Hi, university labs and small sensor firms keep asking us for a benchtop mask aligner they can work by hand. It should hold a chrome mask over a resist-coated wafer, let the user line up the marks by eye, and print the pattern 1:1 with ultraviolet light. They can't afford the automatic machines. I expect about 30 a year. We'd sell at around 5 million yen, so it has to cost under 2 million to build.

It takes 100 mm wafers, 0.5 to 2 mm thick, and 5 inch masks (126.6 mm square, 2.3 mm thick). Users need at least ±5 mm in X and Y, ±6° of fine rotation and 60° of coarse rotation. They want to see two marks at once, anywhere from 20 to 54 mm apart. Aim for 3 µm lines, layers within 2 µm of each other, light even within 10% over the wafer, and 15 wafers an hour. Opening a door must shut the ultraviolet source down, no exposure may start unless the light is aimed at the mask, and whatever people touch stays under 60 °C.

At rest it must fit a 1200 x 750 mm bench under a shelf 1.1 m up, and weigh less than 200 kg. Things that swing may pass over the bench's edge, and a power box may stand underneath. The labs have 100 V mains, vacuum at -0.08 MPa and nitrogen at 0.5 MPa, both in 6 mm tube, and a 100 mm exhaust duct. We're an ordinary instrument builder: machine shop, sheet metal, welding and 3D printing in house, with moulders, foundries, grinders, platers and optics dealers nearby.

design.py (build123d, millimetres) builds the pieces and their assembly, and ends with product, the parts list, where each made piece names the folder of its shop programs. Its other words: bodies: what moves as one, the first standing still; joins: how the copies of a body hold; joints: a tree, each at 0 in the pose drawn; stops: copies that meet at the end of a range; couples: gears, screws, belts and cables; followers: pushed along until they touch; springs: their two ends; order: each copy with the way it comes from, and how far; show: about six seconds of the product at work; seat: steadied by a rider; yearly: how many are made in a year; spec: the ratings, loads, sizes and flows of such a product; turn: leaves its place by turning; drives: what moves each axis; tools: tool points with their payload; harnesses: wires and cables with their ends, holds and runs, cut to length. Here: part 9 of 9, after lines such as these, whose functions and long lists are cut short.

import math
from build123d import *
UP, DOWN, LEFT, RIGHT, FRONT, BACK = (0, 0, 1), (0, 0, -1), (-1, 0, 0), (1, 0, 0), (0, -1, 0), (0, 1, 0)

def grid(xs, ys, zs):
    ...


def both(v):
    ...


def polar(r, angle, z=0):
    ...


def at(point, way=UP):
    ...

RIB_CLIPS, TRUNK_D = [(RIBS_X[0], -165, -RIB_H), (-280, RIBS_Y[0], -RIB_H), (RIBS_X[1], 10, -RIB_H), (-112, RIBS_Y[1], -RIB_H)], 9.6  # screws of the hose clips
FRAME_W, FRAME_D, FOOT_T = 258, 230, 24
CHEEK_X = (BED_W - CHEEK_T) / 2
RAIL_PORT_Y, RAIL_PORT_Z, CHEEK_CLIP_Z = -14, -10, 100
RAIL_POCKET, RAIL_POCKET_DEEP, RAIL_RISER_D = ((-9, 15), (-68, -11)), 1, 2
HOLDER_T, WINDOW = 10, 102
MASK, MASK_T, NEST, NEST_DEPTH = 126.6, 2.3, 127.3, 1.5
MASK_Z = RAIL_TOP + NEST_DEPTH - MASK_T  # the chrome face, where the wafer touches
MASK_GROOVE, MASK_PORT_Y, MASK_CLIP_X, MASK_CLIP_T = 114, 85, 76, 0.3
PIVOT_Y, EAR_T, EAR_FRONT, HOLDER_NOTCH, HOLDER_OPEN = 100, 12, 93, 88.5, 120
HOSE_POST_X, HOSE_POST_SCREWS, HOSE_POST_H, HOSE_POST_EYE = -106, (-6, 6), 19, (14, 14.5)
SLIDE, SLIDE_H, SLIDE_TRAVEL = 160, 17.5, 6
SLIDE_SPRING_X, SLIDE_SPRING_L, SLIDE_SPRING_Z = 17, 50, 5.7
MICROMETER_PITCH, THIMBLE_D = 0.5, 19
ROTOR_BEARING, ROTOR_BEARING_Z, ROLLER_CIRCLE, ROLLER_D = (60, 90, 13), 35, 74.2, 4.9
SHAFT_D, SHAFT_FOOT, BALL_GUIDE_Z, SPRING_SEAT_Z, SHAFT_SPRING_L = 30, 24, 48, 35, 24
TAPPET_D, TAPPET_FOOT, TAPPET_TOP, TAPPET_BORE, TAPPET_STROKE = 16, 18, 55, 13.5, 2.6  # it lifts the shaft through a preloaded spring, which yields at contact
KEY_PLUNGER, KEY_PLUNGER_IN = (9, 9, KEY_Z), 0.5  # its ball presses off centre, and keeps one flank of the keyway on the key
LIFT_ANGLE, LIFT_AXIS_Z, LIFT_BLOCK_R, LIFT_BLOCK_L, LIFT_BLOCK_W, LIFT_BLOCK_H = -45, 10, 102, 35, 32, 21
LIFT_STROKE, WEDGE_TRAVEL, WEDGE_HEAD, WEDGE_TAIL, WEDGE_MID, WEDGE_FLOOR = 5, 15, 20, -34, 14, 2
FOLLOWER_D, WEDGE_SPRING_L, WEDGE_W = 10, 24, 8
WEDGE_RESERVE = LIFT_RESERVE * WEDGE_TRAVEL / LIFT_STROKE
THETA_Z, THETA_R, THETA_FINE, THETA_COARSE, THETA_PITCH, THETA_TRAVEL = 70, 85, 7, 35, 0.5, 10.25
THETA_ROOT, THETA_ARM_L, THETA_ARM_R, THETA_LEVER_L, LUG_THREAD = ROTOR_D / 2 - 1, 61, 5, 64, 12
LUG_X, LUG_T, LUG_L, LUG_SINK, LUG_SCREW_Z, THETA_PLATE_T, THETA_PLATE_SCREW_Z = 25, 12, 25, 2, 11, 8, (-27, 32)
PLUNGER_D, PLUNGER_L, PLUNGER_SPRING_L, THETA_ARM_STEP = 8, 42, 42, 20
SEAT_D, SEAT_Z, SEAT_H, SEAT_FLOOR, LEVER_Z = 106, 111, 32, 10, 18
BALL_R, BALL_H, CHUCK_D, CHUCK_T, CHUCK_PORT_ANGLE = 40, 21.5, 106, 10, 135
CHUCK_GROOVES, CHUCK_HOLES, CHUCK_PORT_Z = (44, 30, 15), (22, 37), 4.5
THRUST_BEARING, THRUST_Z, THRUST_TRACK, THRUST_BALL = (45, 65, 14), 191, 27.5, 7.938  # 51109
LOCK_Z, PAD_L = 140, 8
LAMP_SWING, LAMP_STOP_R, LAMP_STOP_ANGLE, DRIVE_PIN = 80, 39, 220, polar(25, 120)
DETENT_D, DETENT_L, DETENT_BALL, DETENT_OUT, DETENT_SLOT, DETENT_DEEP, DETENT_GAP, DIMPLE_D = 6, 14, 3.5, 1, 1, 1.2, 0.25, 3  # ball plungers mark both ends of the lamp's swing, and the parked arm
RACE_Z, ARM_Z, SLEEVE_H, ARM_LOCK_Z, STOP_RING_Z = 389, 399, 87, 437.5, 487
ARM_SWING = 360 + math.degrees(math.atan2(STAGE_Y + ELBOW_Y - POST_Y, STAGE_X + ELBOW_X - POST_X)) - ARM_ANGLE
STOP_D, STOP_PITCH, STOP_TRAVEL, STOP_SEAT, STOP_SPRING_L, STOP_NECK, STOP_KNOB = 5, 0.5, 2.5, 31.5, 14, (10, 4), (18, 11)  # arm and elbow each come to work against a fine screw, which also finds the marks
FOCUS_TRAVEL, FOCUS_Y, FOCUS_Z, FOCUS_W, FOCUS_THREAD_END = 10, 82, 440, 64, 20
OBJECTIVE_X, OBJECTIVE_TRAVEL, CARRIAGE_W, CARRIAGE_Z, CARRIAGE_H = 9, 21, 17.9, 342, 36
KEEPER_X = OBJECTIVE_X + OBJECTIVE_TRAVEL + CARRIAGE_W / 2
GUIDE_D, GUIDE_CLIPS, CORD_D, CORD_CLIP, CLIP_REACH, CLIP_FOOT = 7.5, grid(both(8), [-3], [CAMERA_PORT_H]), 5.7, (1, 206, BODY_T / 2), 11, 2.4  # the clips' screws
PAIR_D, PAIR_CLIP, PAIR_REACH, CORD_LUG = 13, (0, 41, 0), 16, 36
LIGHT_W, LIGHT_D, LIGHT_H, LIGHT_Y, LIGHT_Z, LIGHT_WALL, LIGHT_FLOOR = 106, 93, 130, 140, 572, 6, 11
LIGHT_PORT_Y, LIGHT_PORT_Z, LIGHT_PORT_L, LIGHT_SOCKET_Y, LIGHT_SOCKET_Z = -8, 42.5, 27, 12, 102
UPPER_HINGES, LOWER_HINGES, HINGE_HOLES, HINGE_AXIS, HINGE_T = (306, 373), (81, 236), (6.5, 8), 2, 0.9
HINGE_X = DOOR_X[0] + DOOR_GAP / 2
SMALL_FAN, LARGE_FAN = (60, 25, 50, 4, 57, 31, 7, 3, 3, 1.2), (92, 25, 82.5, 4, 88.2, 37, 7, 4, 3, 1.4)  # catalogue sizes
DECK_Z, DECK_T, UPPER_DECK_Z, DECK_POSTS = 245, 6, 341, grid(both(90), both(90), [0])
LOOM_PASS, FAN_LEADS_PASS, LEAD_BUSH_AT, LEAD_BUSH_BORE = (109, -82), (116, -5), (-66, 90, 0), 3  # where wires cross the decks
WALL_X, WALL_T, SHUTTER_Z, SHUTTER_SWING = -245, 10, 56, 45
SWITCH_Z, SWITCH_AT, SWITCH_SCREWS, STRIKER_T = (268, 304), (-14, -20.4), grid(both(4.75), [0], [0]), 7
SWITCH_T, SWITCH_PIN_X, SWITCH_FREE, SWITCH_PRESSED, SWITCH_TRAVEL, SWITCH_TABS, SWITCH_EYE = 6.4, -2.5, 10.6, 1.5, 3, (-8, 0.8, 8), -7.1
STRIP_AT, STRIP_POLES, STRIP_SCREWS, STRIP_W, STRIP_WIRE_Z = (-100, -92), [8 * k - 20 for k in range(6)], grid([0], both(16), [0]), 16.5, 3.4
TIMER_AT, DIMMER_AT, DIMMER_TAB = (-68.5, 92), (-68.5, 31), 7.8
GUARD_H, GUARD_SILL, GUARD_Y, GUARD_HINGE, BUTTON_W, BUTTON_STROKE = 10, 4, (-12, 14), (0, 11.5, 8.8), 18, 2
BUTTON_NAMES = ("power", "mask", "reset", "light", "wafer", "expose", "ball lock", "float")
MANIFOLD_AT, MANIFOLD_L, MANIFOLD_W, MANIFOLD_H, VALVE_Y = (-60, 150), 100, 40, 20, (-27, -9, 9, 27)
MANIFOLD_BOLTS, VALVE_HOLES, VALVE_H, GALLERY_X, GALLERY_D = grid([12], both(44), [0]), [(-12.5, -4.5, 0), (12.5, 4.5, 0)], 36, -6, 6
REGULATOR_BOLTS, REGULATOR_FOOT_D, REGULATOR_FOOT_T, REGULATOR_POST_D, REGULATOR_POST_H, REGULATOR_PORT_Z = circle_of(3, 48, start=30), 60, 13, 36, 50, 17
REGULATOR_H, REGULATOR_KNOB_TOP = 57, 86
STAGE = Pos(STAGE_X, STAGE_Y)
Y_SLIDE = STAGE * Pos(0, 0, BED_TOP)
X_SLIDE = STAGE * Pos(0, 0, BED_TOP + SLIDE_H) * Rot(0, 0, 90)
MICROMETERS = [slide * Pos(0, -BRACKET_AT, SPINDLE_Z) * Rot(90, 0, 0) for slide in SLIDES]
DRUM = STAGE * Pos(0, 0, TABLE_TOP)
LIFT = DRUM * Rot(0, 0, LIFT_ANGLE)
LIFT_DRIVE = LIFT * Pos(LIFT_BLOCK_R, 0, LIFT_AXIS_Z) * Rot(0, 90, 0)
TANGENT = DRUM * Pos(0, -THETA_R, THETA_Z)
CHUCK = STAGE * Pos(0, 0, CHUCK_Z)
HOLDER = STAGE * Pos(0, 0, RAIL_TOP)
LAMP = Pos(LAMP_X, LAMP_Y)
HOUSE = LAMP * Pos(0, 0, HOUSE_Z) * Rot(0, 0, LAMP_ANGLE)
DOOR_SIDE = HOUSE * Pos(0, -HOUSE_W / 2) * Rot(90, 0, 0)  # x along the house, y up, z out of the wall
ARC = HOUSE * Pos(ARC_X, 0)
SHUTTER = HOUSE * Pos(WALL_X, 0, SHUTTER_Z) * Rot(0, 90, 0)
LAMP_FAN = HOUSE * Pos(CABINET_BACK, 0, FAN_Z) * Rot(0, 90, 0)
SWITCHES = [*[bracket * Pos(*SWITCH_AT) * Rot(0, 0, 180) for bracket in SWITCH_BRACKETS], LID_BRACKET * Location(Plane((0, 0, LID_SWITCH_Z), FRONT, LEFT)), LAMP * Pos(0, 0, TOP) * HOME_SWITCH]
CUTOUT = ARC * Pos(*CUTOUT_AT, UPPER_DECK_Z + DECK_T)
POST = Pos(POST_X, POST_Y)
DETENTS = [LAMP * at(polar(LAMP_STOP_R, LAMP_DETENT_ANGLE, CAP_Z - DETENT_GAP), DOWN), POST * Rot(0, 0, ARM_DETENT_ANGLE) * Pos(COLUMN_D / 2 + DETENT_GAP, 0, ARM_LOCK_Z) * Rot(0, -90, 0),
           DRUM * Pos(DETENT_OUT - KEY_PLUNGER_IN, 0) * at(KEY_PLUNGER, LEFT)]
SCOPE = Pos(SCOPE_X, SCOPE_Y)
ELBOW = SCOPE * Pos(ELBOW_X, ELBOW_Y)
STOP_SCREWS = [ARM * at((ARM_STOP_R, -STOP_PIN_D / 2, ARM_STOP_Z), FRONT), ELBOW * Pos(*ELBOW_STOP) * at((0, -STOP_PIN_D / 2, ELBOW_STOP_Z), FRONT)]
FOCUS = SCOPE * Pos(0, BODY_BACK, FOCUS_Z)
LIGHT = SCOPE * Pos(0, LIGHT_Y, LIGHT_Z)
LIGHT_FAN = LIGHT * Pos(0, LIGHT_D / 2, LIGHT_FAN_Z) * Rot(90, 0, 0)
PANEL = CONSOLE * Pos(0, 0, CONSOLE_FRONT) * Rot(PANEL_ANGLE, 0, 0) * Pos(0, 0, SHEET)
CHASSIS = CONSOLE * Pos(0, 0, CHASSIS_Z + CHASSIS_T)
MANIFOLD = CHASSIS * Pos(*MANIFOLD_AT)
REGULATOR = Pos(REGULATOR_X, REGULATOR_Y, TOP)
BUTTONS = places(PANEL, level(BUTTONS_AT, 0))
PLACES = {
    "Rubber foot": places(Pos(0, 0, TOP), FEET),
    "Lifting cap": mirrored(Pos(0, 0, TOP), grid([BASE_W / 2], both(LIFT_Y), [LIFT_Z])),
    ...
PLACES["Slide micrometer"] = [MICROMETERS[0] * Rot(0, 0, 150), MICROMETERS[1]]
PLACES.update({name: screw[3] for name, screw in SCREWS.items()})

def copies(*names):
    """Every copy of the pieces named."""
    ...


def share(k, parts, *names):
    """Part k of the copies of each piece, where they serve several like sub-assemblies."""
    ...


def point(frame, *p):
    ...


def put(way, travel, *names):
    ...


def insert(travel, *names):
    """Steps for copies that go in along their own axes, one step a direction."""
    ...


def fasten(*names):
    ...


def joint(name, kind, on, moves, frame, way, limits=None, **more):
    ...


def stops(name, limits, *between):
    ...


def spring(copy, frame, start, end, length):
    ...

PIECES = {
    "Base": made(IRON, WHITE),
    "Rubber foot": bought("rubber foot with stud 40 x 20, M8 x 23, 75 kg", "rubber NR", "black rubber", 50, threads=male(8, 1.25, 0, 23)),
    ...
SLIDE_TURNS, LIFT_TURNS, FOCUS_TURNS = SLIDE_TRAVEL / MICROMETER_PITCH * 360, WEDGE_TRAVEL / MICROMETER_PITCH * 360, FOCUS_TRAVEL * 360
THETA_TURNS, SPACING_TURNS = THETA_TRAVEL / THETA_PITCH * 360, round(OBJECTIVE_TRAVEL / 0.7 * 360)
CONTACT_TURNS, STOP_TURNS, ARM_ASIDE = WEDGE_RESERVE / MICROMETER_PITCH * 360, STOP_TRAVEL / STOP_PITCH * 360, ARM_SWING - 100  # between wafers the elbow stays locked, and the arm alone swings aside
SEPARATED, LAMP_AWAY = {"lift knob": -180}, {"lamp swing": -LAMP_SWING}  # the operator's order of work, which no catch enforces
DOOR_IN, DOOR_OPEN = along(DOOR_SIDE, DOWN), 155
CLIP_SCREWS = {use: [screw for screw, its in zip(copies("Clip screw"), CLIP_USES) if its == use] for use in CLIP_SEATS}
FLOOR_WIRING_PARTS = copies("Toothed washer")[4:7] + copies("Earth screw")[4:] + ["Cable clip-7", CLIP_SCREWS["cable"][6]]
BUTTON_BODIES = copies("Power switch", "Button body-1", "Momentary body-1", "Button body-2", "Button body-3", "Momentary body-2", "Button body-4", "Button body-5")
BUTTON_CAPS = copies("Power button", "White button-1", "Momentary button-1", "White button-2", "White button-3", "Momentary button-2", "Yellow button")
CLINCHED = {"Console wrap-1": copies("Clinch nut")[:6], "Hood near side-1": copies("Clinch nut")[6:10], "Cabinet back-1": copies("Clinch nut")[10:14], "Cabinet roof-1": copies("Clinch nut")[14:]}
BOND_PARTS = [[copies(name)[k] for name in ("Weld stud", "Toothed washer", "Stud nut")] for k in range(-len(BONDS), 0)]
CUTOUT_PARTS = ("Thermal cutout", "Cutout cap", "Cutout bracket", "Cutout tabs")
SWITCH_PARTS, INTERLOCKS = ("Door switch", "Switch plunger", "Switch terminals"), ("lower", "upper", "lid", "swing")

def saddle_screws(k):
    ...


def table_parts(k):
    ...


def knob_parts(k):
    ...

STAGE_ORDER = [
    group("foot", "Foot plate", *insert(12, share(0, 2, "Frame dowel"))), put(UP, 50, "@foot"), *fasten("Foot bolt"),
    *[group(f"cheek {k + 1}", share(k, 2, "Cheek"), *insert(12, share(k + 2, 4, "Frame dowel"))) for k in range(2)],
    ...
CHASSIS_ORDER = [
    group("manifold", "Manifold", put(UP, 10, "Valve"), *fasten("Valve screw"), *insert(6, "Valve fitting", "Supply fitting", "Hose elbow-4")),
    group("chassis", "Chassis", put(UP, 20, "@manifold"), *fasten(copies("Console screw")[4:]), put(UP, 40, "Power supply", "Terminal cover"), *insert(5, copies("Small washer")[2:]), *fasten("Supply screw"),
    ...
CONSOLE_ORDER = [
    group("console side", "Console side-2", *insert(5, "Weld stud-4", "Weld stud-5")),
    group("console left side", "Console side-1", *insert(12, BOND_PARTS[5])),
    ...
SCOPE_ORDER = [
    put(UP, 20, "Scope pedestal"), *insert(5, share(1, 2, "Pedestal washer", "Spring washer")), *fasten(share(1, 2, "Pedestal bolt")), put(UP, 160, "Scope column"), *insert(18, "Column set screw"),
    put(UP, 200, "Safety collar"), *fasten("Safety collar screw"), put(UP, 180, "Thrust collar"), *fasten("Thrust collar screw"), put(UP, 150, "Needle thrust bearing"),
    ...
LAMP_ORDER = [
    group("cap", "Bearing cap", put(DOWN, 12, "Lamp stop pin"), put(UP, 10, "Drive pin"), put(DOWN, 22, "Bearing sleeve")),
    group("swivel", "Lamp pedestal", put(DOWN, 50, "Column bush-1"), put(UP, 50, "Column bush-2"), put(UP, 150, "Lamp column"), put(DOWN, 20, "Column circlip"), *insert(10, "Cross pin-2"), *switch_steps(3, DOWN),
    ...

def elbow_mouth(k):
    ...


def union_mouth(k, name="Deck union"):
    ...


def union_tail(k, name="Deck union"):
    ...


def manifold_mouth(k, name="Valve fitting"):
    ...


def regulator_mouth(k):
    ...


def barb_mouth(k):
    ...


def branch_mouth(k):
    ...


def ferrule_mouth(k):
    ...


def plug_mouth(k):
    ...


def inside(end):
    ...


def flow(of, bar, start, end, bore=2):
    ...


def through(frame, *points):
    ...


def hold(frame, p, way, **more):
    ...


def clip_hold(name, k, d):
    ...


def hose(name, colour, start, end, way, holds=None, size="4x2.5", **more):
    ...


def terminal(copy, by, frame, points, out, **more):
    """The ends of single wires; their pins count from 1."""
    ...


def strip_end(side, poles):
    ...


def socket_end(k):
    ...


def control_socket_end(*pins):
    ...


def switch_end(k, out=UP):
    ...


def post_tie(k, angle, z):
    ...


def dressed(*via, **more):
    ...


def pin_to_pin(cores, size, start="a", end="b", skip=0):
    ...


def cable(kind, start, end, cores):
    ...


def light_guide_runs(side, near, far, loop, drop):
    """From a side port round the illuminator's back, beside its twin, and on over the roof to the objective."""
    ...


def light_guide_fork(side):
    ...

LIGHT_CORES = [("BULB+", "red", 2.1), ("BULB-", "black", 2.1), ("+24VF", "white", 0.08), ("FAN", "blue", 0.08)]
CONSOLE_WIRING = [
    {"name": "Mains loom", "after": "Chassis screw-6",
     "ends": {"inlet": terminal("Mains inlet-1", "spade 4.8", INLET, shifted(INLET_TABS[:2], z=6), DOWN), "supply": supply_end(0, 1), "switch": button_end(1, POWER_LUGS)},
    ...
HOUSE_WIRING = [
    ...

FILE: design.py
    {"name": "Interlock loom", "after": "Deck fitting screw-6",
     "ends": {"strip": strip_end(-1, STRIP_POLES[2:3]), "socket": control_socket_end(1), "lower": switch_end(1), "upper": switch_end(2), "lid": switch_end(3, FRONT),
              "cutout": terminal("Cutout tabs-1", "spade 6.3", CUTOUT, grid(both(6), [0], [13]), UP)},
     "holds": {"tie 1": post_tie(4, -90, 80), "tie 2": post_tie(3, 45, 220), "tie 3": post_tie(3, 135, 100), "fork 1": hold(HOUSE, (-10, -78, 190), (0.2, -0.3, 0.93)),
               **{f"fork {k}": hold(ARC, (*LOOM_PASS, z), UP) for k, z in ((2, 268), (3, 304))}, "fork 4": hold(HOUSE, (-8, -56, 388), (-0.5, 0.6, 0.62))},
     "runs": [dressed("socket", 82, *through(HOUSE, (-24, 81, 45)), "tie 1", 204, *through(HOUSE, (-6, 55, 125), (-10, -40, 160)), "fork 1", 31, "tie 2", 52, point(ARC, *LOOM_PASS, DECK_Z), "fork 2", 36, "fork 3",
                      93, *through(HOUSE, (8, -74, 355)), "fork 4"),
              dressed("strip", 162, *through(HOUSE, (-126, -96, 22), (-112, -96, 40), (-40, -92, 58)), "tie 3", 91, "fork 1"),
              *[dressed(f"fork {k + 2}", 60, *through(HOUSE, (5, -98, z + 18), (-14, -105, z + 18)), name) for k, (name, z) in enumerate(zip(INTERLOCKS, SWITCH_Z))],
              dressed("fork 4", 44, *through(HOUSE, (-22, -47, 398)), "cutout"), dressed("fork 4", 90, *through(HOUSE, (-16, -30, 392), (-38, -18, 378), (-43, -4, 374)), "lid")],
     "wires": [[*link, "AWG22 PTFE yellow", 0.02] for link in (("+24VF", "strip.1", "lower.1"), ("LOOP1", "lower.2", "upper.1"), ("LOOP2", "upper.2", "cutout.1"), ("LOOP3", "cutout.2", "lid.1"),
                                                               ("ENABLE", "lid.2", "socket.1"))]},
]
HARNESSES = [
    {"name": "Light guides",
     "ends": {"left objective": ferrule_mouth(1), "right objective": ferrule_mouth(2), "left port": ferrule_mouth(3), "right port": ferrule_mouth(4)},
     "holds": {"left fork": light_guide_fork(-1), "right fork": light_guide_fork(1), "middle": clip_hold("Guide pair clip", 1, PAIR_D),
               "left clip": clip_hold("Guide clip", 1, GUIDE_D), "right clip": clip_hold("Guide clip", 2, GUIDE_D)},
     "runs": [*light_guide_runs(-1, "left", "right", 295, 368), *light_guide_runs(1, "right", "left", 288, 374)],
     "cables": [{"kind": "black glass fibre bundle", "d": 3, "from": f"{side} port", "to": f"{side} objective"} for side in ("left", "right")]},
    {"name": "Illuminator cable",
     "ends": {"illuminator": plug_mouth(1), "console": plug_mouth(2)},
     "holds": {"clip": clip_hold("Cord clip", 1, CORD_D)},
     "runs": [dressed("illuminator", 249, *through(SCOPE, (-116, 152, 674), (-106, 198, 654), (-14, 212, 604), (-10, 210, 560)), "clip", cover="white ties"),
              ["clip", 815, [-268, 74, 482], [-200, 66, 474], [-122, 56, 474], [-80, 58, 434], [-76, 84, 360], [-98, 155, 270], [-146, 240, 180], [-200, 300, 132], [-268, 330, 110], "console"]],  # hangs a little low, with slack for the arm's whole swing
     "cables": [cable("grey 4x0.5 cable", "illuminator", "console", LIGHT_CORES)]},
    {"name": "Illuminator leads", "after": "Illuminator screw-8",
     "ends": {"socket": socket_end(1), "bulb": terminal("Bulb holder-1", "lead", LIGHT, [(-13, LIGHT_PORT_Y, LIGHT_FLOOR + 4)], LEFT),
              "fan": terminal("Illuminator fan case-1", "lead", LIGHT_FAN, [(0, -SMALL_FAN[0] / 2, SMALL_FAN[9])], FRONT)},
     "holds": {"fork": hold(LIGHT, (-38, 12, 72), UP)},
     "runs": [dressed("bulb", 78, *through(LIGHT, (-28, -2, 17), (-37, 11, 32)), "fork"), dressed("fan", 98, *through(LIGHT, (-8, 40, 20), (-32, 22, 22), (-39, 14, 42)), "fork"),
              dressed("fork", 44, *through(LIGHT, (-26, 12, 88), (-25, 12, 99)), "socket")],
     "wires": pin_to_pin(LIGHT_CORES[:2], "AWG20 PTFE", "socket", "bulb") + pin_to_pin(LIGHT_CORES[2:], "AWG26", "socket", "fan", 2)},
    *CONSOLE_WIRING,
    *HOUSE_WIRING,
    hose("Mask hose", "clear", elbow_mouth(2), union_mouth(1), [115, [12, -10, 307], "post", 312, [-68, 20, 280], [-78, 60, 242], [-81, 110, 193], [-82, 145, 150]],
         {"post": hold(HOLDER * Pos(0, FRAME_D / 2), (HOSE_POST_X, *HOSE_POST_EYE), LEFT, by="Hose post-1")}),
    hose("Ball lock hose", "black", elbow_mouth(1), union_mouth(2), [462, [19, -228, 168], [-27, -195, 156], [-57, -130, 143], [-66, -50, 127], [-75, 30, 112], [-82, 95, 104]]),
    hose("Chuck hose", "black", barb_mouth(1), barb_mouth(2), [175, [0, -56, 262], [-6, -48, 222], [10, -54, 175]]),
    hose("Chuck feed", "black", barb_mouth(3), branch_mouth(1), [180, [-24, -34, 131], [-6, 12, 128]]),
    hose("Vacuum supply", "clear", union_tail(2, "Supply union"), manifold_mouth(1, "Supply fitting"), [122, [-455, -163, 36], [-441, -142, 47], [-438, -120, 66]], size="6x4", after=CLIP_SCREWS["hose"][4]),
    hose("Nitrogen supply", "blue", union_tail(1, "Supply union"), manifold_mouth(2, "Supply fitting"), [218, [-448, -180, 34], [-446, -140, 48], [-462, -108, 72], "clip", 150, [-481, 50, 75], [-460, 78, 78]],
         {"clip": clip_hold("Supply clip", 1, 6)}, size="6x4", after=CLIP_SCREWS["hose"][4]),
    {"name": "Vacuum lines", "after": CLIP_SCREWS["hose"][4],
     "ends": {"mask valve": manifold_mouth(1), "ball valve": manifold_mouth(2), "chuck valve": manifold_mouth(3), "mask": union_tail(1), "ball": union_tail(2), "chuck": union_tail(4),
              "float valve": elbow_mouth(4), "float": union_tail(3)},
     "holds": {f"clip {k}": clip_hold("Hose clip", k, TRUNK_D) for k in range(1, 6)},
     "runs": [["mask valve", 56, "clip 1"], ["ball valve", 76, "clip 1"], ["chuck valve", 96, "clip 1"], ["float valve", 110, *through(CHASSIS, (-24, 114, 54), (-8, 104, 22)), "clip 1"],
              ["clip 1", 210, [-392, -118, 70], [-428, -128, 60], [-436, -142, 38], [-412, -155, 18], "clip 2", 88, "clip 3", 141, "clip 4", 111, "clip 5"],
              ["clip 5", 138, [-78, 100, 12], [-76, 140, 13], "mask"], ["clip 5", 90, [-92, 100, 16], "ball"], ["clip 5", 148, [-70, 58, 11], [-18, 38, 11], "chuck"], ["clip 5", 140, [-84, 96, 8], [-100, 140, 10], "float"]],
     "cables": [{"kind": "clear PU hose 4x2.5", "d": 4, "from": f"{line} valve", "to": line} for line in ("mask", "ball", "chuck", "float")]},
    hose("Nitrogen valve hose", "blue", manifold_mouth(4), union_tail(1, "Outlet union"), [235, [-378, 24, 92], [-366, 90, 112], [-358, 165, 104]], after=CLIP_SCREWS["hose"][4]),
    hose("Regulator feed", "black", union_mouth(1, "Outlet union"), regulator_mouth(1), [365, [-335, 290, 72], [-240, 282, 72], [-192, 195, 108]]),
    hose("Regulator outlet hose", "black", regulator_mouth(2), union_mouth(3), [85]),
    hose("Holder clamp hose", "black", branch_mouth(2), elbow_mouth(3), [125, "clip", 190, [-40, -7, 226], [-64, -16, 246], [-69, -65, 269]], {"clip": clip_hold("Cheek clip", 1, 4)}),
]

product = {
    "name": "Benchtop manual mask aligner",
    "yearly": 30,
    "pieces": {name: piece if "bought" in piece else {"folder": name.lower().replace(" ", "_"), **piece} for name, piece in PIECES.items()},
    "bodies": {
        "frame": ["Base-1"],
        "y knob": knob_parts(0),
        "y table": copies("Y table", table_parts(0), saddle_screws(1), share(1, 2, "Saddle", "Fixed guide", "Guide screw", "Slide spring", "Spring keeper", "Spring keeper screw", "Bracket screw", "Slide micrometer"), "X bracket", "Micrometer screw-2"),
        "x knob": knob_parts(1),
        "x table": copies("X table", table_parts(1), "Drum", "Drum bolt", "Wedge way", "Wedge spring", "Spring plug", "Plug lock nut", "Lift block", "Lift block screw", "Lift micrometer", "Micrometer screw-3", "Rotor bearing outer ring", "Outer clamp ring",
                          copies("Clamp ring screw")[:6], "Theta plate", "Theta plate screw", "Theta lug", "Lug screw", "Theta nut", "Plunger tube", "Plunger spring", "Hose block", "Hose block screw", "Hose barb-2", "Hose barb-3"),
        "lift knob": copies("Lift spindle", "Lift knob", "Lift knob cap", "Micrometer screw-6"),
        "wedge": copies("Wedge"),
        "theta screw": copies("Theta screw", "Retaining clip-1"),
        "plunger": copies("Theta plunger"),
        "rotor": copies("Rotor", "Rotor bearing inner ring", "Inner clamp ring", copies("Clamp ring screw")[12:], "Ball guide", "Key pin", "Detent sleeve-3", "Theta arm", "Hose elbow-1"),
        "lift shaft": copies("Lift shaft", "Cross pin-1", "Lift spring", "Seat seal", "Seat screw", "Wave washer-1"),
        "tappet": copies("Lift tappet", "Follower ball"),
        "seat": copies("Ball seat", "Theta lever", "Theta ball knob"),
        "chuck": copies("Chuck", "Wafer pin", "Levelling ball", "Chuck seal", "Chuck screw", "Hose barb-1", "Wafer"),
        "mask holder": copies("Mask holder", "Holder pin", "Passage plug", "Rest screw", "Adjuster nut-1", "Hose elbow-2", "Mask", "Mask clip", copies("Small washer")[:2], "Mask clip screw"),
        "arm": copies("Scope arm", "Thrust race", share(1, 2, "Column bush", "Lock pad"), "Elbow bush", "Arm lock knob", "Detent sleeve-2", "Arm stop pin-2", "Stop spring-1"),
        "arm stop": ["Stop screw-1"],
        "elbow stop": ["Stop screw-2"],
        "lamp detent": ["Detent ball-1"],
        "arm detent": ["Detent ball-2"],
        "key plunger": ["Detent ball-3"],
        "yoke": copies("Yoke", "Elbow pin", "Elbow lock knob", "Elbow set screw", "Elbow stop pin", "Stop spring-2", "Elbow washer", "Wave washer-2", "Focus block", "Focus bolt", "Gib", "Gib screw", "Adjuster nut-2", "Adjuster nut-3", "Focus washer"),
        "focus knob": copies("Focus screw", "Retaining clip-2", "Focus knob", "Focus knob screw"),
        "microscope": copies("Scope back", "Dovetail", "Dovetail screw", "Focus nut", "Scope left side", "Scope right side", "Scope floor", "Scope roof", "Scope front cover", "Side cover", "Body screw",
                             "Cover screw", "Guide rod", "Prism bridge", "Relay prism", "Relay lens holder", "Relay lens", "Optics screw", "Relay thumb screw",
                             "Prism lug", "Field prism", "Port splitter", "Rhomboid prism", "Head lens", "Camera lens", "Eye lens", "Face screw", "Guide clip", "Cord clip", CLIP_SCREWS["scope"], "Guide pair clip",
                             "Spacing washer", "Screw keeper", "Keeper screw", "Head seat", "Head screw", "Binocular head", "Binocular face", "Eyepiece", "Camera port", "Camera port screw", "Camera port cap",
                             "Illuminator post", "Illuminator damper", "Illuminator case", "Illuminator front", "Illuminator back", "Illuminator screw", "Light port", "Condenser lens", "Yellow filter", "Bulb holder",
                             "Bulb holder screw", "Halogen bulb", "Illuminator fan case", "Light fan screw", share(0, 2, "Fan nut", "Round plug", "Round socket", "Socket flange screw"), share(1, 2, "Fibre ferrule", "Ferrule screw")),
        "illuminator fan": copies("Illuminator fan rotor"),
        **{f"{side} objective": copies(f"{side.title()} objective", share(k, 2, "Objective carriage", "Beam splitter", "Carriage prism", "Fibre port"), share(k, 4, "Fibre ferrule", "Ferrule screw")) for k, side in enumerate(("left", "right"))},
        "left spacing knob": ["Spacing screw-1"],
        "right spacing knob": ["Spacing screw-2"],
        "lamp house": copies("Lamp column", "Column circlip", "Thrust bearing shaft washer", "Bearing cap", "Bearing sleeve", "Detent sleeve-1", "Lamp stop pin", "Drive pin", "Lever collar", "Lever collar screw", "Swing lever", "Lever ball knob", "Column socket",
                             "Socket set screw", "Head plate", "Head plate bolt", "House floor", "Barrel", "Barrel spigot", "Floor screw", "Barrel screw", "Lens cell", "Collimator lens", "Lens ring", copies("Clamp ring screw")[6:12], "Integrator wall",
                             "Integrator cell", "Cell pad", "Cell set screw", "Stop plate", "Stop plate screw", "Buffer pin", "Shutter buffer", "Heat absorber", "Absorber screw", "Exhaust collar",
                             "Integrator", "Integrator screw", "Solenoid case", "Solenoid screw", "Cold mirror stand", "Fold mirror stand", "Stand screw", "Cold mirror", "Fold mirror", "Glass clip", "Glass clip screw",
                             "Lower post", "Upper post", "Reflector deck", "Lamp deck", "Deck screw", "Reflector", "Mercury lamp", "Lamp holder", "Centring plate", "Centring spring", "Centring screw", "Roof lid", "House screw", "Insulator",
                             "Insulator screw", "Lead post screw", *CUTOUT_PARTS, "Switch bracket", "Switch bracket screw", "Cabinet front", "Cabinet back", "Cabinet roof",
                             "Door jamb", "Skirt screw", "Hinge fixed leaf", share(0, 2, "Leaf screw"), "Hood skin", "Hood near side", "Hood far side", "Hood hatch", "Fan cowl", "Cowl side",
                             "Lamp fan case", "Lamp fan screw", share(1, 2, "Fan nut"), "Terminal strip", "Strip screw", "Lead clip", CLIP_SCREWS["lead"], "Lamp nut", "Lamp socket", "Lamp terminal screw", "Lens pad",
                             "Fan baffle", "Baffle spacer", "Grommet", copies("Weld stud")[:3], copies("Stud nut")[:3], "Toothed washer-8", FLOOR_WIRING_PARTS,
                             *[share(k, 4, "Door switch", "Switch terminals", "Switch screw") for k in range(3)], "Lid switch bracket", "Door striker-3", "Cross pin-2", "Cell lock screw",
                             "Air duct", "Duct face", "Deck fitting screw", "Deck seal", "Hood seal", "Lead bush", "Control socket",
                             BOND_PARTS[1], BOND_PARTS[3], BOND_PARTS[6], BOND_PARTS[7], CLINCHED["Hood near side-1"], CLINCHED["Cabinet back-1"], CLINCHED["Cabinet roof-1"], share(0, 4, "Hinge lock nut"), share(2, 4, "Hinge lock nut")),
        "shutter": copies("Solenoid shaft", "Shutter hub", "Shutter blade", "Shutter set screw"),
        "thrust cage": copies("Thrust bearing balls"),
        "lamp fan": copies("Lamp fan rotor"),
        "upper door": copies("Upper door", "Door striker-2", BOND_PARTS[0], share(1, 4, "Hinge lock nut"), share(0, 2, "Hinge moving leaf"), share(2, 4, "Leaf screw"), share(0, 3, "Latch body", "Latch screw")),
        "lower door": copies("Lower door", "Door striker-1", "Vent mesh", "Vent baffle", "Baffle lid", BOND_PARTS[2], share(3, 4, "Hinge lock nut"), share(1, 2, "Hinge moving leaf"), share(3, 4, "Leaf screw"),
                             *[share(k, 3, "Latch body", "Latch screw") for k in (1, 2)]),
        **{f"latch {k + 1}": share(k, 3, "Latch knob", "Latch tongue", "Tongue screw") for k in range(3)},
        "dimmer knob": copies("Dimmer shaft", "Dimmer knob"),
        **{f"{name} interlock": [plunger] for name, plunger in zip(INTERLOCKS, copies("Switch plunger"))},
        **{f"{name} button": [cap] for name, cap in zip(BUTTON_NAMES, BUTTON_CAPS)},
        **{f"{name} guard": [lid] for name, lid in zip(BUTTON_NAMES, copies("Guard lid"))},
        "regulator knob": copies("Regulator knob"),
    },
    "joins": [
        *[[pin, f"{table}-1", "press"] for k, table in enumerate(("Y table", "X table")) for pin in share(k, 2, "Spring post", "Slide stop pin", "Anvil pin")],
        *[[*copies(a, b), "press"] for a, b in (("Follower ball", "Lift tappet"), ("Cross pin-1", "Lift shaft"), ("Cross pin-2", "Lamp column"), ("Ball guide-1", "Rotor"), ("Ball guide-2", "Rotor"), ("Lift knob cap", "Lift knob"),
                                                ("Column bush-1", "Lamp pedestal"), ("Column bush-2", "Lamp pedestal"), ("Column bush-3", "Scope arm"), ("Column bush-4", "Scope arm"), ("Column bush-3", "Thrust race"),
                                                ("Elbow bush-1", "Scope arm"), ("Elbow bush-2", "Scope arm"), ("Lamp stop pin", "Bearing cap"), ("Drive pin", "Bearing cap"), ("Arm stop pin-1", "Stop ring"),
                                                ("Arm stop pin-2", "Scope arm"), ("Focus nut", "Dovetail"), ("Dimmer shaft", "Dimmer knob"), ("Bearing sleeve", "Bearing cap"))],
        *[[pin, seat, "press"] for k, seat in enumerate(copies("Foot plate", "Foot plate", "Cheek")) for pin in share(k, 4, "Frame dowel")],
        *[[*copies(a, b), "weld"] for a, b in (("Cabinet front", "Cabinet back"), ("Cabinet roof", "Cabinet front"), ("Cabinet roof", "Cabinet back"), ("Hood near side", "Hood skin"), ("Hood far side", "Hood skin"),
                                               ("Cowl side-1", "Fan cowl"), ("Cowl side-2", "Fan cowl"), ("Exhaust collar", "Fan cowl"), ("Baffle lid-1", "Vent baffle"), ("Baffle lid-2", "Vent baffle"), ("Duct face", "Air duct"),
                                               ("Console side-1", "Console wrap"), ("Console side-2", "Console wrap"))],  # TIG, ground flush
        *[[*copies(a, b), "weld"] for a, b in (("Door jamb", "Cabinet front"), ("Vent mesh", "Lower door"), ("Vent baffle", "Lower door"), ("Door striker-1", "Lower door"), ("Door striker-2", "Upper door"),
                                               ("Door striker-3", "Roof lid"), ("Shutter blade", "Shutter hub"))],  # spot welds
        *[[a, b, "glue"] for optic, seat in (("Beam splitter", "Objective carriage"), ("Carriage prism", "Objective carriage"), ("Relay lens", "Relay lens holder"), ("Condenser lens", "Light port"), ("Yellow filter", "Light port"))
          for a, b in zip(copies(optic), copies(seat))],
        *[[prism, "Prism bridge-1", "glue"] for prism in copies("Relay prism", "Field prism")],
        *[[stud, sheet, "weld"] for stud, sheet in zip(copies("Weld stud"), ["Cabinet back-1"] * 3 + ["Console side-2"] * 2
                                                      + copies("Control panel", "Control panel", "Upper door", "Cabinet front", "Lower door", "Cabinet front", "Control panel", "Console side-1", "Roof lid", "Cabinet roof"))],  # by capacitor discharge
        ["Port splitter-1", "Prism lug-1", "glue"],
        ["Rhomboid prism-1", "Camera port-1", "glue"],
        ["Camera lens-1", "Camera port-1", "glue"],
        ["Head lens-1", "Head seat-1", "glue"],
        ["Deck seal-1", "Reflector deck-1", "glue"],  # silicone adhesive
        *[["Hood seal-1", sheet, "glue"] for sheet in copies("Hood skin", "Hood near side", "Hood far side")],
        *[[nut, sheet, "stake"] for sheet, nuts in CLINCHED.items() for nut in nuts],
        *[[*copies(a, b), "glue"] for a, b in (("Passage plug", "Mask holder"), ("Theta arm", "Rotor"))],  # anaerobic thread sealant keeps the vacuum passages tight
        *[[a, b, "glue"] for screws, b in (("Holder pin", "Mask holder-1"), ("Key pin", "Rotor-1"), ("Theta lever", "Ball seat-1"), ("Swing lever", "Lever collar-1"), ("Shutter set screw", "Shutter hub-1"),
                                           ("Solenoid screw", "Solenoid case-1")) for a in copies(screws)],  # medium thread locker, which hand tools undo
        *[[a, b, "glue"] for a, b in zip(copies("Light fan screw", "Lamp fan screw", "Tongue screw"), copies("Fan nut", "Latch knob"))],  # the same
        *[["Illuminator case-1", damper, "rests"] for damper in copies("Illuminator damper")],
        *[[damper, post, "rests"] for damper, post in zip(copies("Illuminator damper"), copies("Illuminator post"))],
        *[[eyepiece, "Binocular face-1", "rests"] for eyepiece in copies("Eyepiece")],
        *[["Centring plate-1", spring, "rests"] for spring in copies("Centring spring")],  # they press it up against the heads of the centring screws
        *[[pad, bar, "glue"] for pad, bar in zip(copies("Holder buffer"), copies("Left rail", "Right rail"))],
        *[[pin, "Chuck-1", "press"] for pin in copies("Wafer pin")],
        ["Wafer-1", "Chuck-1", "rests"],
        ["Thrust bearing housing washer-1", "Lamp pedestal-1", "rests"],
        ["Bearing cap-1", "Thrust bearing shaft washer-1", "rests"],
        ["Column circlip-1", "Lamp column-1", "snap"],
        ["Retaining clip-1", "Theta screw-1", "snap"],
        ["Retaining clip-2", "Focus screw-1", "snap"],
        ["Wedge way-1", "X table-1", "rests"],
        *[[pin, other, "press"] for pin, sleeve in zip(copies("Buffer pin"), copies("Shutter buffer")) for other in ("Integrator wall-1", sleeve)],
        ["Halogen bulb-1", "Bulb holder-1", "press"],  # its pins plug into sprung contacts
        ["Hose branch-1", "Deck union-4", "press"],  # its stem plugs into the union's collet
        ["Timer clip-1", "Timer-1", "clamp"],
        *[[guard, body, "clamp"] for guard, body in zip(copies("Button guard"), BUTTON_BODIES)],
    ],
    "joints": [
        joint("lamp swing", "hinge", "frame", "lamp house", LAMP * Pos(0, 0, LOCK_Z), UP, [-LAMP_SWING, 0], holds_by=["Lock pad-1", "Lamp column-1"]),
        joint("thrust cage", "hinge", "frame", "thrust cage", LAMP * Pos(0, 0, THRUST_Z), UP),
        joint("arm swing", "hinge", "frame", "arm", POST * Pos(0, 0, ARM_LOCK_Z), UP, [0, ARM_SWING], after=LAMP_AWAY, holds_by=["Lock pad-2", "Scope column-1"]),

        *[joint(f"{head} detent", "slide", on, f"{head} detent", detent, DOWN, [0, DETENT_OUT]) for head, on, detent in zip(("lamp", "arm"), ("lamp house", "arm"), DETENTS)],
        joint("elbow", "hinge", "arm", "yoke", ELBOW * Pos(0, 0, FOCUS_Z), UP, [-ARM_SWING, 0], holds_by=["Elbow lock knob-1", "Scope arm-1"]),
        *[joint(name, "screw", on, name, screw * Pos(0, 0, STOP_SEAT / 2), DOWN, both(STOP_TURNS), pitch=STOP_PITCH) for name, on, screw in zip(("arm stop", "elbow stop"), ("arm", "yoke"), STOP_SCREWS)],
        joint("focus knob", "hinge", "yoke", "focus knob", SCOPE * Pos(0, FOCUS_Y, FOCUS_Z), DOWN, both(FOCUS_TURNS)),
        joint("focus", "slide", "yoke", "microscope", FOCUS, UP, both(FOCUS_TRAVEL)),
        *[j for side, screw in zip(("left", "right"), PLACES["Spacing screw"]) for j in (
            joint(f"{side} spacing knob", "hinge", "microscope", f"{side} spacing knob", screw * Pos(0, 0, KEEPER_X), DOWN, [0, SPACING_TURNS]),
            joint(f"{side} objective", "slide", "microscope", f"{side} objective", screw * Pos(0, 0, OBJECTIVE_X), UP, [0, OBJECTIVE_TRAVEL]))],
        joint("y knob", "screw", "frame", "y knob", MICROMETERS[0], DOWN, both(SLIDE_TURNS), pitch=MICROMETER_PITCH, after=SEPARATED),
        joint("y slide", "slide", "frame", "y table", Y_SLIDE, BACK, both(SLIDE_TRAVEL)),
        joint("x knob", "screw", "y table", "x knob", MICROMETERS[1], DOWN, both(SLIDE_TURNS), pitch=MICROMETER_PITCH, after=SEPARATED),
        joint("x slide", "slide", "y table", "x table", X_SLIDE, BACK, both(SLIDE_TRAVEL)),
        joint("lift knob", "screw", "x table", "lift knob", LIFT_DRIVE, DOWN, [-LIFT_TURNS, CONTACT_TURNS], pitch=MICROMETER_PITCH),
        joint("wedge", "slide", "x table", "wedge", LIFT * Pos(0, 0, LIFT_AXIS_Z), LEFT, [-WEDGE_TRAVEL, WEDGE_RESERVE]),
        joint("theta screw", "screw", "x table", "theta screw", TANGENT * Pos(-LUG_X, 0), RIGHT, both(THETA_TURNS), pitch=THETA_PITCH, after=SEPARATED),
        joint("fine theta", "hinge", "x table", "rotor", DRUM * Pos(0, 0, ROTOR_BEARING_Z), UP, both(THETA_FINE)),
        joint("plunger", "slide", "x table", "plunger", TANGENT * Pos(LUG_X, 0), RIGHT, both(THETA_TRAVEL + 0.5)),
        joint("lift", "slide", "rotor", "lift shaft", DRUM * Pos(0, 0, THETA_Z), UP, [-LIFT_STROKE, 0]),
        joint("tappet", "slide", "lift shaft", "tappet", DRUM * Pos(0, 0, SPRING_SEAT_Z), UP, [0, TAPPET_STROKE]),
        joint("key plunger", "slide", "rotor", "key plunger", DETENTS[2], DOWN, [-KEY_PLUNGER_IN, DETENT_OUT - KEY_PLUNGER_IN]),
        joint("coarse theta", "hinge", "lift shaft", "seat", DRUM * Pos(0, 0, SEAT_Z), UP, both(THETA_COARSE), after=SEPARATED, holds_by=["Wave washer-1", "Ball seat-1"]),  # the working range; the lever meets the rails only beyond it
        joint("levelling", "ball", "seat", "chuck", STAGE * Pos(0, 0, MASK_Z), UP, {"tilt": both(2), "lean": both(2), "turn": both(2)}, after={"lift knob": -LIFT_TURNS}, lifts_off=True, holds_by="load"),  # the working range of a ball that has no stops; vacuum locks it
        joint("mask holder", "hinge", "frame", "mask holder", HOLDER * Pos(0, PIVOT_Y, HOLDER_T / 2), LEFT, [0, HOLDER_OPEN], after=LAMP_AWAY, holds_by=["Hinge thumb screw-1", "Holder pin-1"]),  # the screw only brakes it; its weight keeps it shut, or open past centre
        joint("shutter", "hinge", "lamp house", "shutter", SHUTTER, UP, [0, SHUTTER_SWING]),
        joint("lamp fan", "hinge", "lamp house", "lamp fan", LAMP_FAN, UP),
        joint("illuminator fan", "hinge", "microscope", "illuminator fan", LIGHT_FAN, UP),
        joint("upper door", "hinge", "lamp house", "upper door", DOOR_SIDE * Pos(HINGE_X, UPPER_HINGES[0], HINGE_AXIS), FRONT, [0, DOOR_OPEN], after={"latch 1": 90}),
        joint("lower door", "hinge", "lamp house", "lower door", DOOR_SIDE * Pos(HINGE_X, LOWER_HINGES[0], HINGE_AXIS), FRONT, [0, DOOR_OPEN], after={"latch 2": 90, "latch 3": 90}),
        *[joint(f"latch {k + 1}", "hinge", "lower door" if k else "upper door", f"latch {k + 1}", latch, DOWN, [0, 90], holds_by=share(k, 3, "Latch body", "Latch knob")) for k, latch in enumerate(PLACES["Latch body"])],
        *[joint(f"{name} interlock", "slide", on, f"{name} interlock", switch * Pos(SWITCH_PIN_X, SWITCH_FREE, SWITCH_T / 2), FRONT, [-SWITCH_PRESSED, SWITCH_TRAVEL - SWITCH_PRESSED])
          for name, on, switch in zip(INTERLOCKS, ["lamp house"] * 3 + ["frame"], SWITCHES)],
        joint("dimmer", "hinge", "frame", "dimmer knob", PANEL * Pos(*DIMMER_AT), DOWN, both(150)),
        *[joint(f"{name} button", "slide", "frame", f"{name} button", button, DOWN, [0, BUTTON_STROKE]) for name, button in zip(BUTTON_NAMES, BUTTONS)],
        *[joint(f"{name} guard", "hinge", "frame", f"{name} guard", guard * Pos(GUARD_HINGE), LEFT, [0, 110], holds_by="hand") for name, guard in zip(BUTTON_NAMES, PLACES["Button guard"])],
        joint("regulator", "hinge", "frame", "regulator knob", REGULATOR * Pos(0, 0, REGULATOR_POST_H + REGULATOR_H), DOWN),
    ],
    "stops": [
        *stops("lamp swing", (-LAMP_SWING, 0), "Lamp stop pin", "Lamp pedestal"),
        *stops("arm swing", [0], "Arm stop pin-1", "Scope arm"), *stops("arm swing", [ARM_SWING], "Arm stop pin-1", "Stop screw-1"),
        *stops("elbow", [0], "Elbow stop pin", "Scope arm"), *stops("elbow", [-ARM_SWING], "Arm stop pin-2", "Stop screw-2"),
        *stops("focus", both(FOCUS_TRAVEL), "Focus nut", "Focus block"),
        *stops("shutter", [0], "Shutter blade", "Shutter buffer-1"), *stops("shutter", [SHUTTER_SWING], "Shutter blade", "Shutter buffer-2"),
        *[stop for k, side in enumerate(("left", "right")) for stop in stops(f"{side} objective", [0], "Objective carriage") + stops(f"{side} objective", [OBJECTIVE_TRAVEL], share(k, 2, "Objective carriage", "Screw keeper"))],
        *stops("y slide", both(SLIDE_TRAVEL), "Slide stop pin-1", "Saddle-1"), *stops("x slide", both(SLIDE_TRAVEL), "Slide stop pin-2", "Saddle-2"),
        *stops("wedge", [-WEDGE_TRAVEL], "Wedge", "Drum"), *stops("lift", [-LIFT_STROKE], "Key pin", "Lift shaft"), *stops("wedge", [WEDGE_RESERVE], "Wedge", "Spring plug"), *stops("lift", [0], "Wafer", "Mask"),
        *stops("tappet", (0, TAPPET_STROKE), "Cross pin-1", "Lift tappet"),
        *stops("fine theta", both(THETA_FINE), "Theta arm", "Theta plate"), *stops("theta screw", [-THETA_TURNS], "Retaining clip-1", "Theta nut"),
        *stops("mask holder", [0], "Mask holder", "Right rail"), *stops("mask holder", [HOLDER_OPEN], "Mask holder", "Holder buffer-2"),
    ],
    "couples": [
        {"follows": "focus", "drive": "focus knob", "ratio": 1 / 360, "between": ["Focus nut-1", "Focus screw-1"]},
        *[{"follows": f"{side} objective", "drive": f"{side} spacing knob", "ratio": 0.7 / 360, "between": share(k, 2, "Objective carriage", "Spacing screw")} for k, side in enumerate(("left", "right"))],
    ],
    "followers": [{"joint": name, "between": copies(*between), "toward": -1} for name, *between in (
        ("y slide", "Anvil pin-1", "Slide spindle-1"), ("x slide", "Anvil pin-2", "Slide spindle-2"), ("wedge", "Wedge", "Lift spindle"),
        ("fine theta", "Theta arm", "Theta screw"), ("plunger", "Theta plunger", "Theta arm"), ("lift", "Follower ball", "Wedge"), ("tappet", "Follower ball", "Wedge"),
        ("lamp detent", "Detent ball-1", "Lamp pedestal"), ("arm detent", "Detent ball-2", "Scope column"), ("key plunger", "Detent ball-3", "Lift shaft"),
        ("lower interlock", "Switch plunger-1", "Door striker-1"), ("upper interlock", "Switch plunger-2", "Door striker-2"),
        ("lid interlock", "Switch plunger-3", "Door striker-3"), ("swing interlock", "Switch plunger-4", "Cross pin-2"))],
    "springs": [
        *[spring(f"Slide spring-{k + 1}", place, *(("y table", "frame"), ("x table", "y table"))[k // 2], SLIDE_SPRING_L) for k, place in enumerate(PLACES["Slide spring"])],
        spring("Wedge spring-1", LIFT * at((WEDGE_TAIL, 0, LIFT_AXIS_Z), LEFT), "wedge", "x table", WEDGE_SPRING_L),
        spring("Lift spring-1", DRUM * Pos(0, 0, SPRING_SEAT_Z), "tappet", "lift shaft", SHAFT_SPRING_L),
        *[spring(copy, place, *ends, STOP_SPRING_L) for copy, place, ends in zip(copies("Stop spring"), PLACES["Stop spring"], (("arm", "arm stop"), ("yoke", "elbow stop")))],
        spring("Plunger spring-1", TANGENT * at((THETA_ARM_R + PLUNGER_L, 0, 0), RIGHT), "plunger", "x table", PLUNGER_SPRING_L),
    ],
    "drives": [{"joint": "shutter", "by": copies("Solenoid case", "Solenoid shaft"), "rated": 0.02, "peak": 0.03, "speed": 700, "brake": False}],  # the two fans run on motors of their own
    "harnesses": HARNESSES,
    "tools": [{"on": "Chuck-1", "at": point(CHUCK, 0, 0, CHUCK_T), "payload_kg": 0.05}, {"on": "Mask holder-1", "at": point(HOLDER), "payload_kg": 0.1}],
    "order": [{"put": ["Base-1"]}, put(DOWN, 25, "Rubber foot"), *insert(20, "Lifting cap", "Supply union", "Deck union", "Hose branch"), put(UP, 5, "Rating plate"), *fasten("Rating plate screw"),
              *STAGE_ORDER, *CHASSIS_ORDER, *LAMP_ORDER, *CONSOLE_ORDER, *SCOPE_ORDER],
    "show": [
        {"move": {"lamp swing": -LAMP_SWING, "lift knob": -5400}, "seconds": 1.2},
        {"move": {"mask holder": 100, "x knob": 2520, "y knob": -2520, "theta screw": 3600, "coarse theta": 20}, "seconds": 0.9},
        {"move": {"mask holder": 0, "wafer button": BUTTON_STROKE, "light button": BUTTON_STROKE}, "seconds": 0.7},
        {"move": {"arm swing": ARM_SWING, "elbow": -ARM_SWING}, "seconds": 1.4},
        {"move": {"x knob": 0, "y knob": 0, "theta screw": 0, "coarse theta": 0, "focus knob": 1080, "left spacing knob": 5400, "right spacing knob": 5400, "illuminator fan": 1440, "dimmer": 90}, "seconds": 1.2},
        {"move": {"arm swing": ARM_ASIDE, "lift knob": CONTACT_TURNS}, "seconds": 1},
        {"move": {"lamp swing": 0}, "seconds": 1.2},
        {"move": {"expose button": BUTTON_STROKE, "shutter": SHUTTER_SWING, "lamp fan": 720}, "seconds": 0.4},
        {"move": {"expose button": 0, "shutter": 0, "lamp fan": 1440}, "seconds": 0.4},
    ],
    "spec": {
        "grams": 150000,
        "size": [1085, None, 992],
        "wafer": 100,
        "volts": 100,
        "watts": 407,  # with the 287 W of the lamp supply, which stands apart
        "mbar": 200,
        "bar": 5,
        "meets": ["air", "N2"],
        "wetted": copies("Manifold", "Hose block", "Chuck", "Mask holder", "Left rail", "Theta arm", "Rotor", "Lift shaft", "Seat screw", "Ball seat", "Levelling ball", "Seat seal"),
        "flows": [
            flow("vacuum", -0.8, inside(manifold_mouth(1, "Supply fitting")), point(MANIFOLD, GALLERY_X, VALVE_Y[2], MANIFOLD_H - 1)),
            flow("nitrogen", 5, inside(manifold_mouth(2, "Supply fitting")), point(MANIFOLD, GALLERY_X, VALVE_Y[3], MANIFOLD_H - 1)),
            flow("vacuum", -0.8, inside(elbow_mouth(2)), point(HOLDER, 0, MASK_GROOVE / 2, NEST_DEPTH + 1.5)),
            flow("vacuum", -0.8, inside(elbow_mouth(1)), point(DRUM, 0, 0, SEAT_Z + SEAT_FLOOR + 2), 1.5),
            flow("vacuum", -0.8, inside(barb_mouth(3)), inside(barb_mouth(2))),
            flow("vacuum", -0.8, inside(barb_mouth(1)), point(CHUCK, *polar(CHUCK_HOLES[0], CHUCK_PORT_ANGLE, CHUCK_T - 2))),
            flow("vacuum", -0.8, inside(elbow_mouth(3)), point(HOLDER, -CHEEK_X, RAIL_PORT_Y, -2 * RAIL_POCKET_DEEP), 1.5),
            flow("nitrogen", 0.15, inside(elbow_mouth(1)), point(DRUM, 0, 0, SEAT_Z + SEAT_FLOOR + 2), 1.5),
        ],
        "work": [{"drive": drive, "by": "finger", "out": out, "travel": travel, "newtons": force} for drive, out, travel, force in (
            ("x knob", "x slide", 2 * SLIDE_TRAVEL, 5), ("y knob", "y slide", 2 * SLIDE_TRAVEL, 5), ("lift knob", "lift", LIFT_STROKE, 20),
            ("theta screw", "fine theta", 2 * THETA_FINE, 100), ("focus knob", "focus", 2 * FOCUS_TRAVEL, 10))],
        "mates": [["Chuck-1", "wafer chuck 100", point(CHUCK, 0, 0, CHUCK_T), UP], ["Mask holder-1", "mask nest 126.6", point(HOLDER, 0, 0, NEST_DEPTH), DOWN]],
    },
}
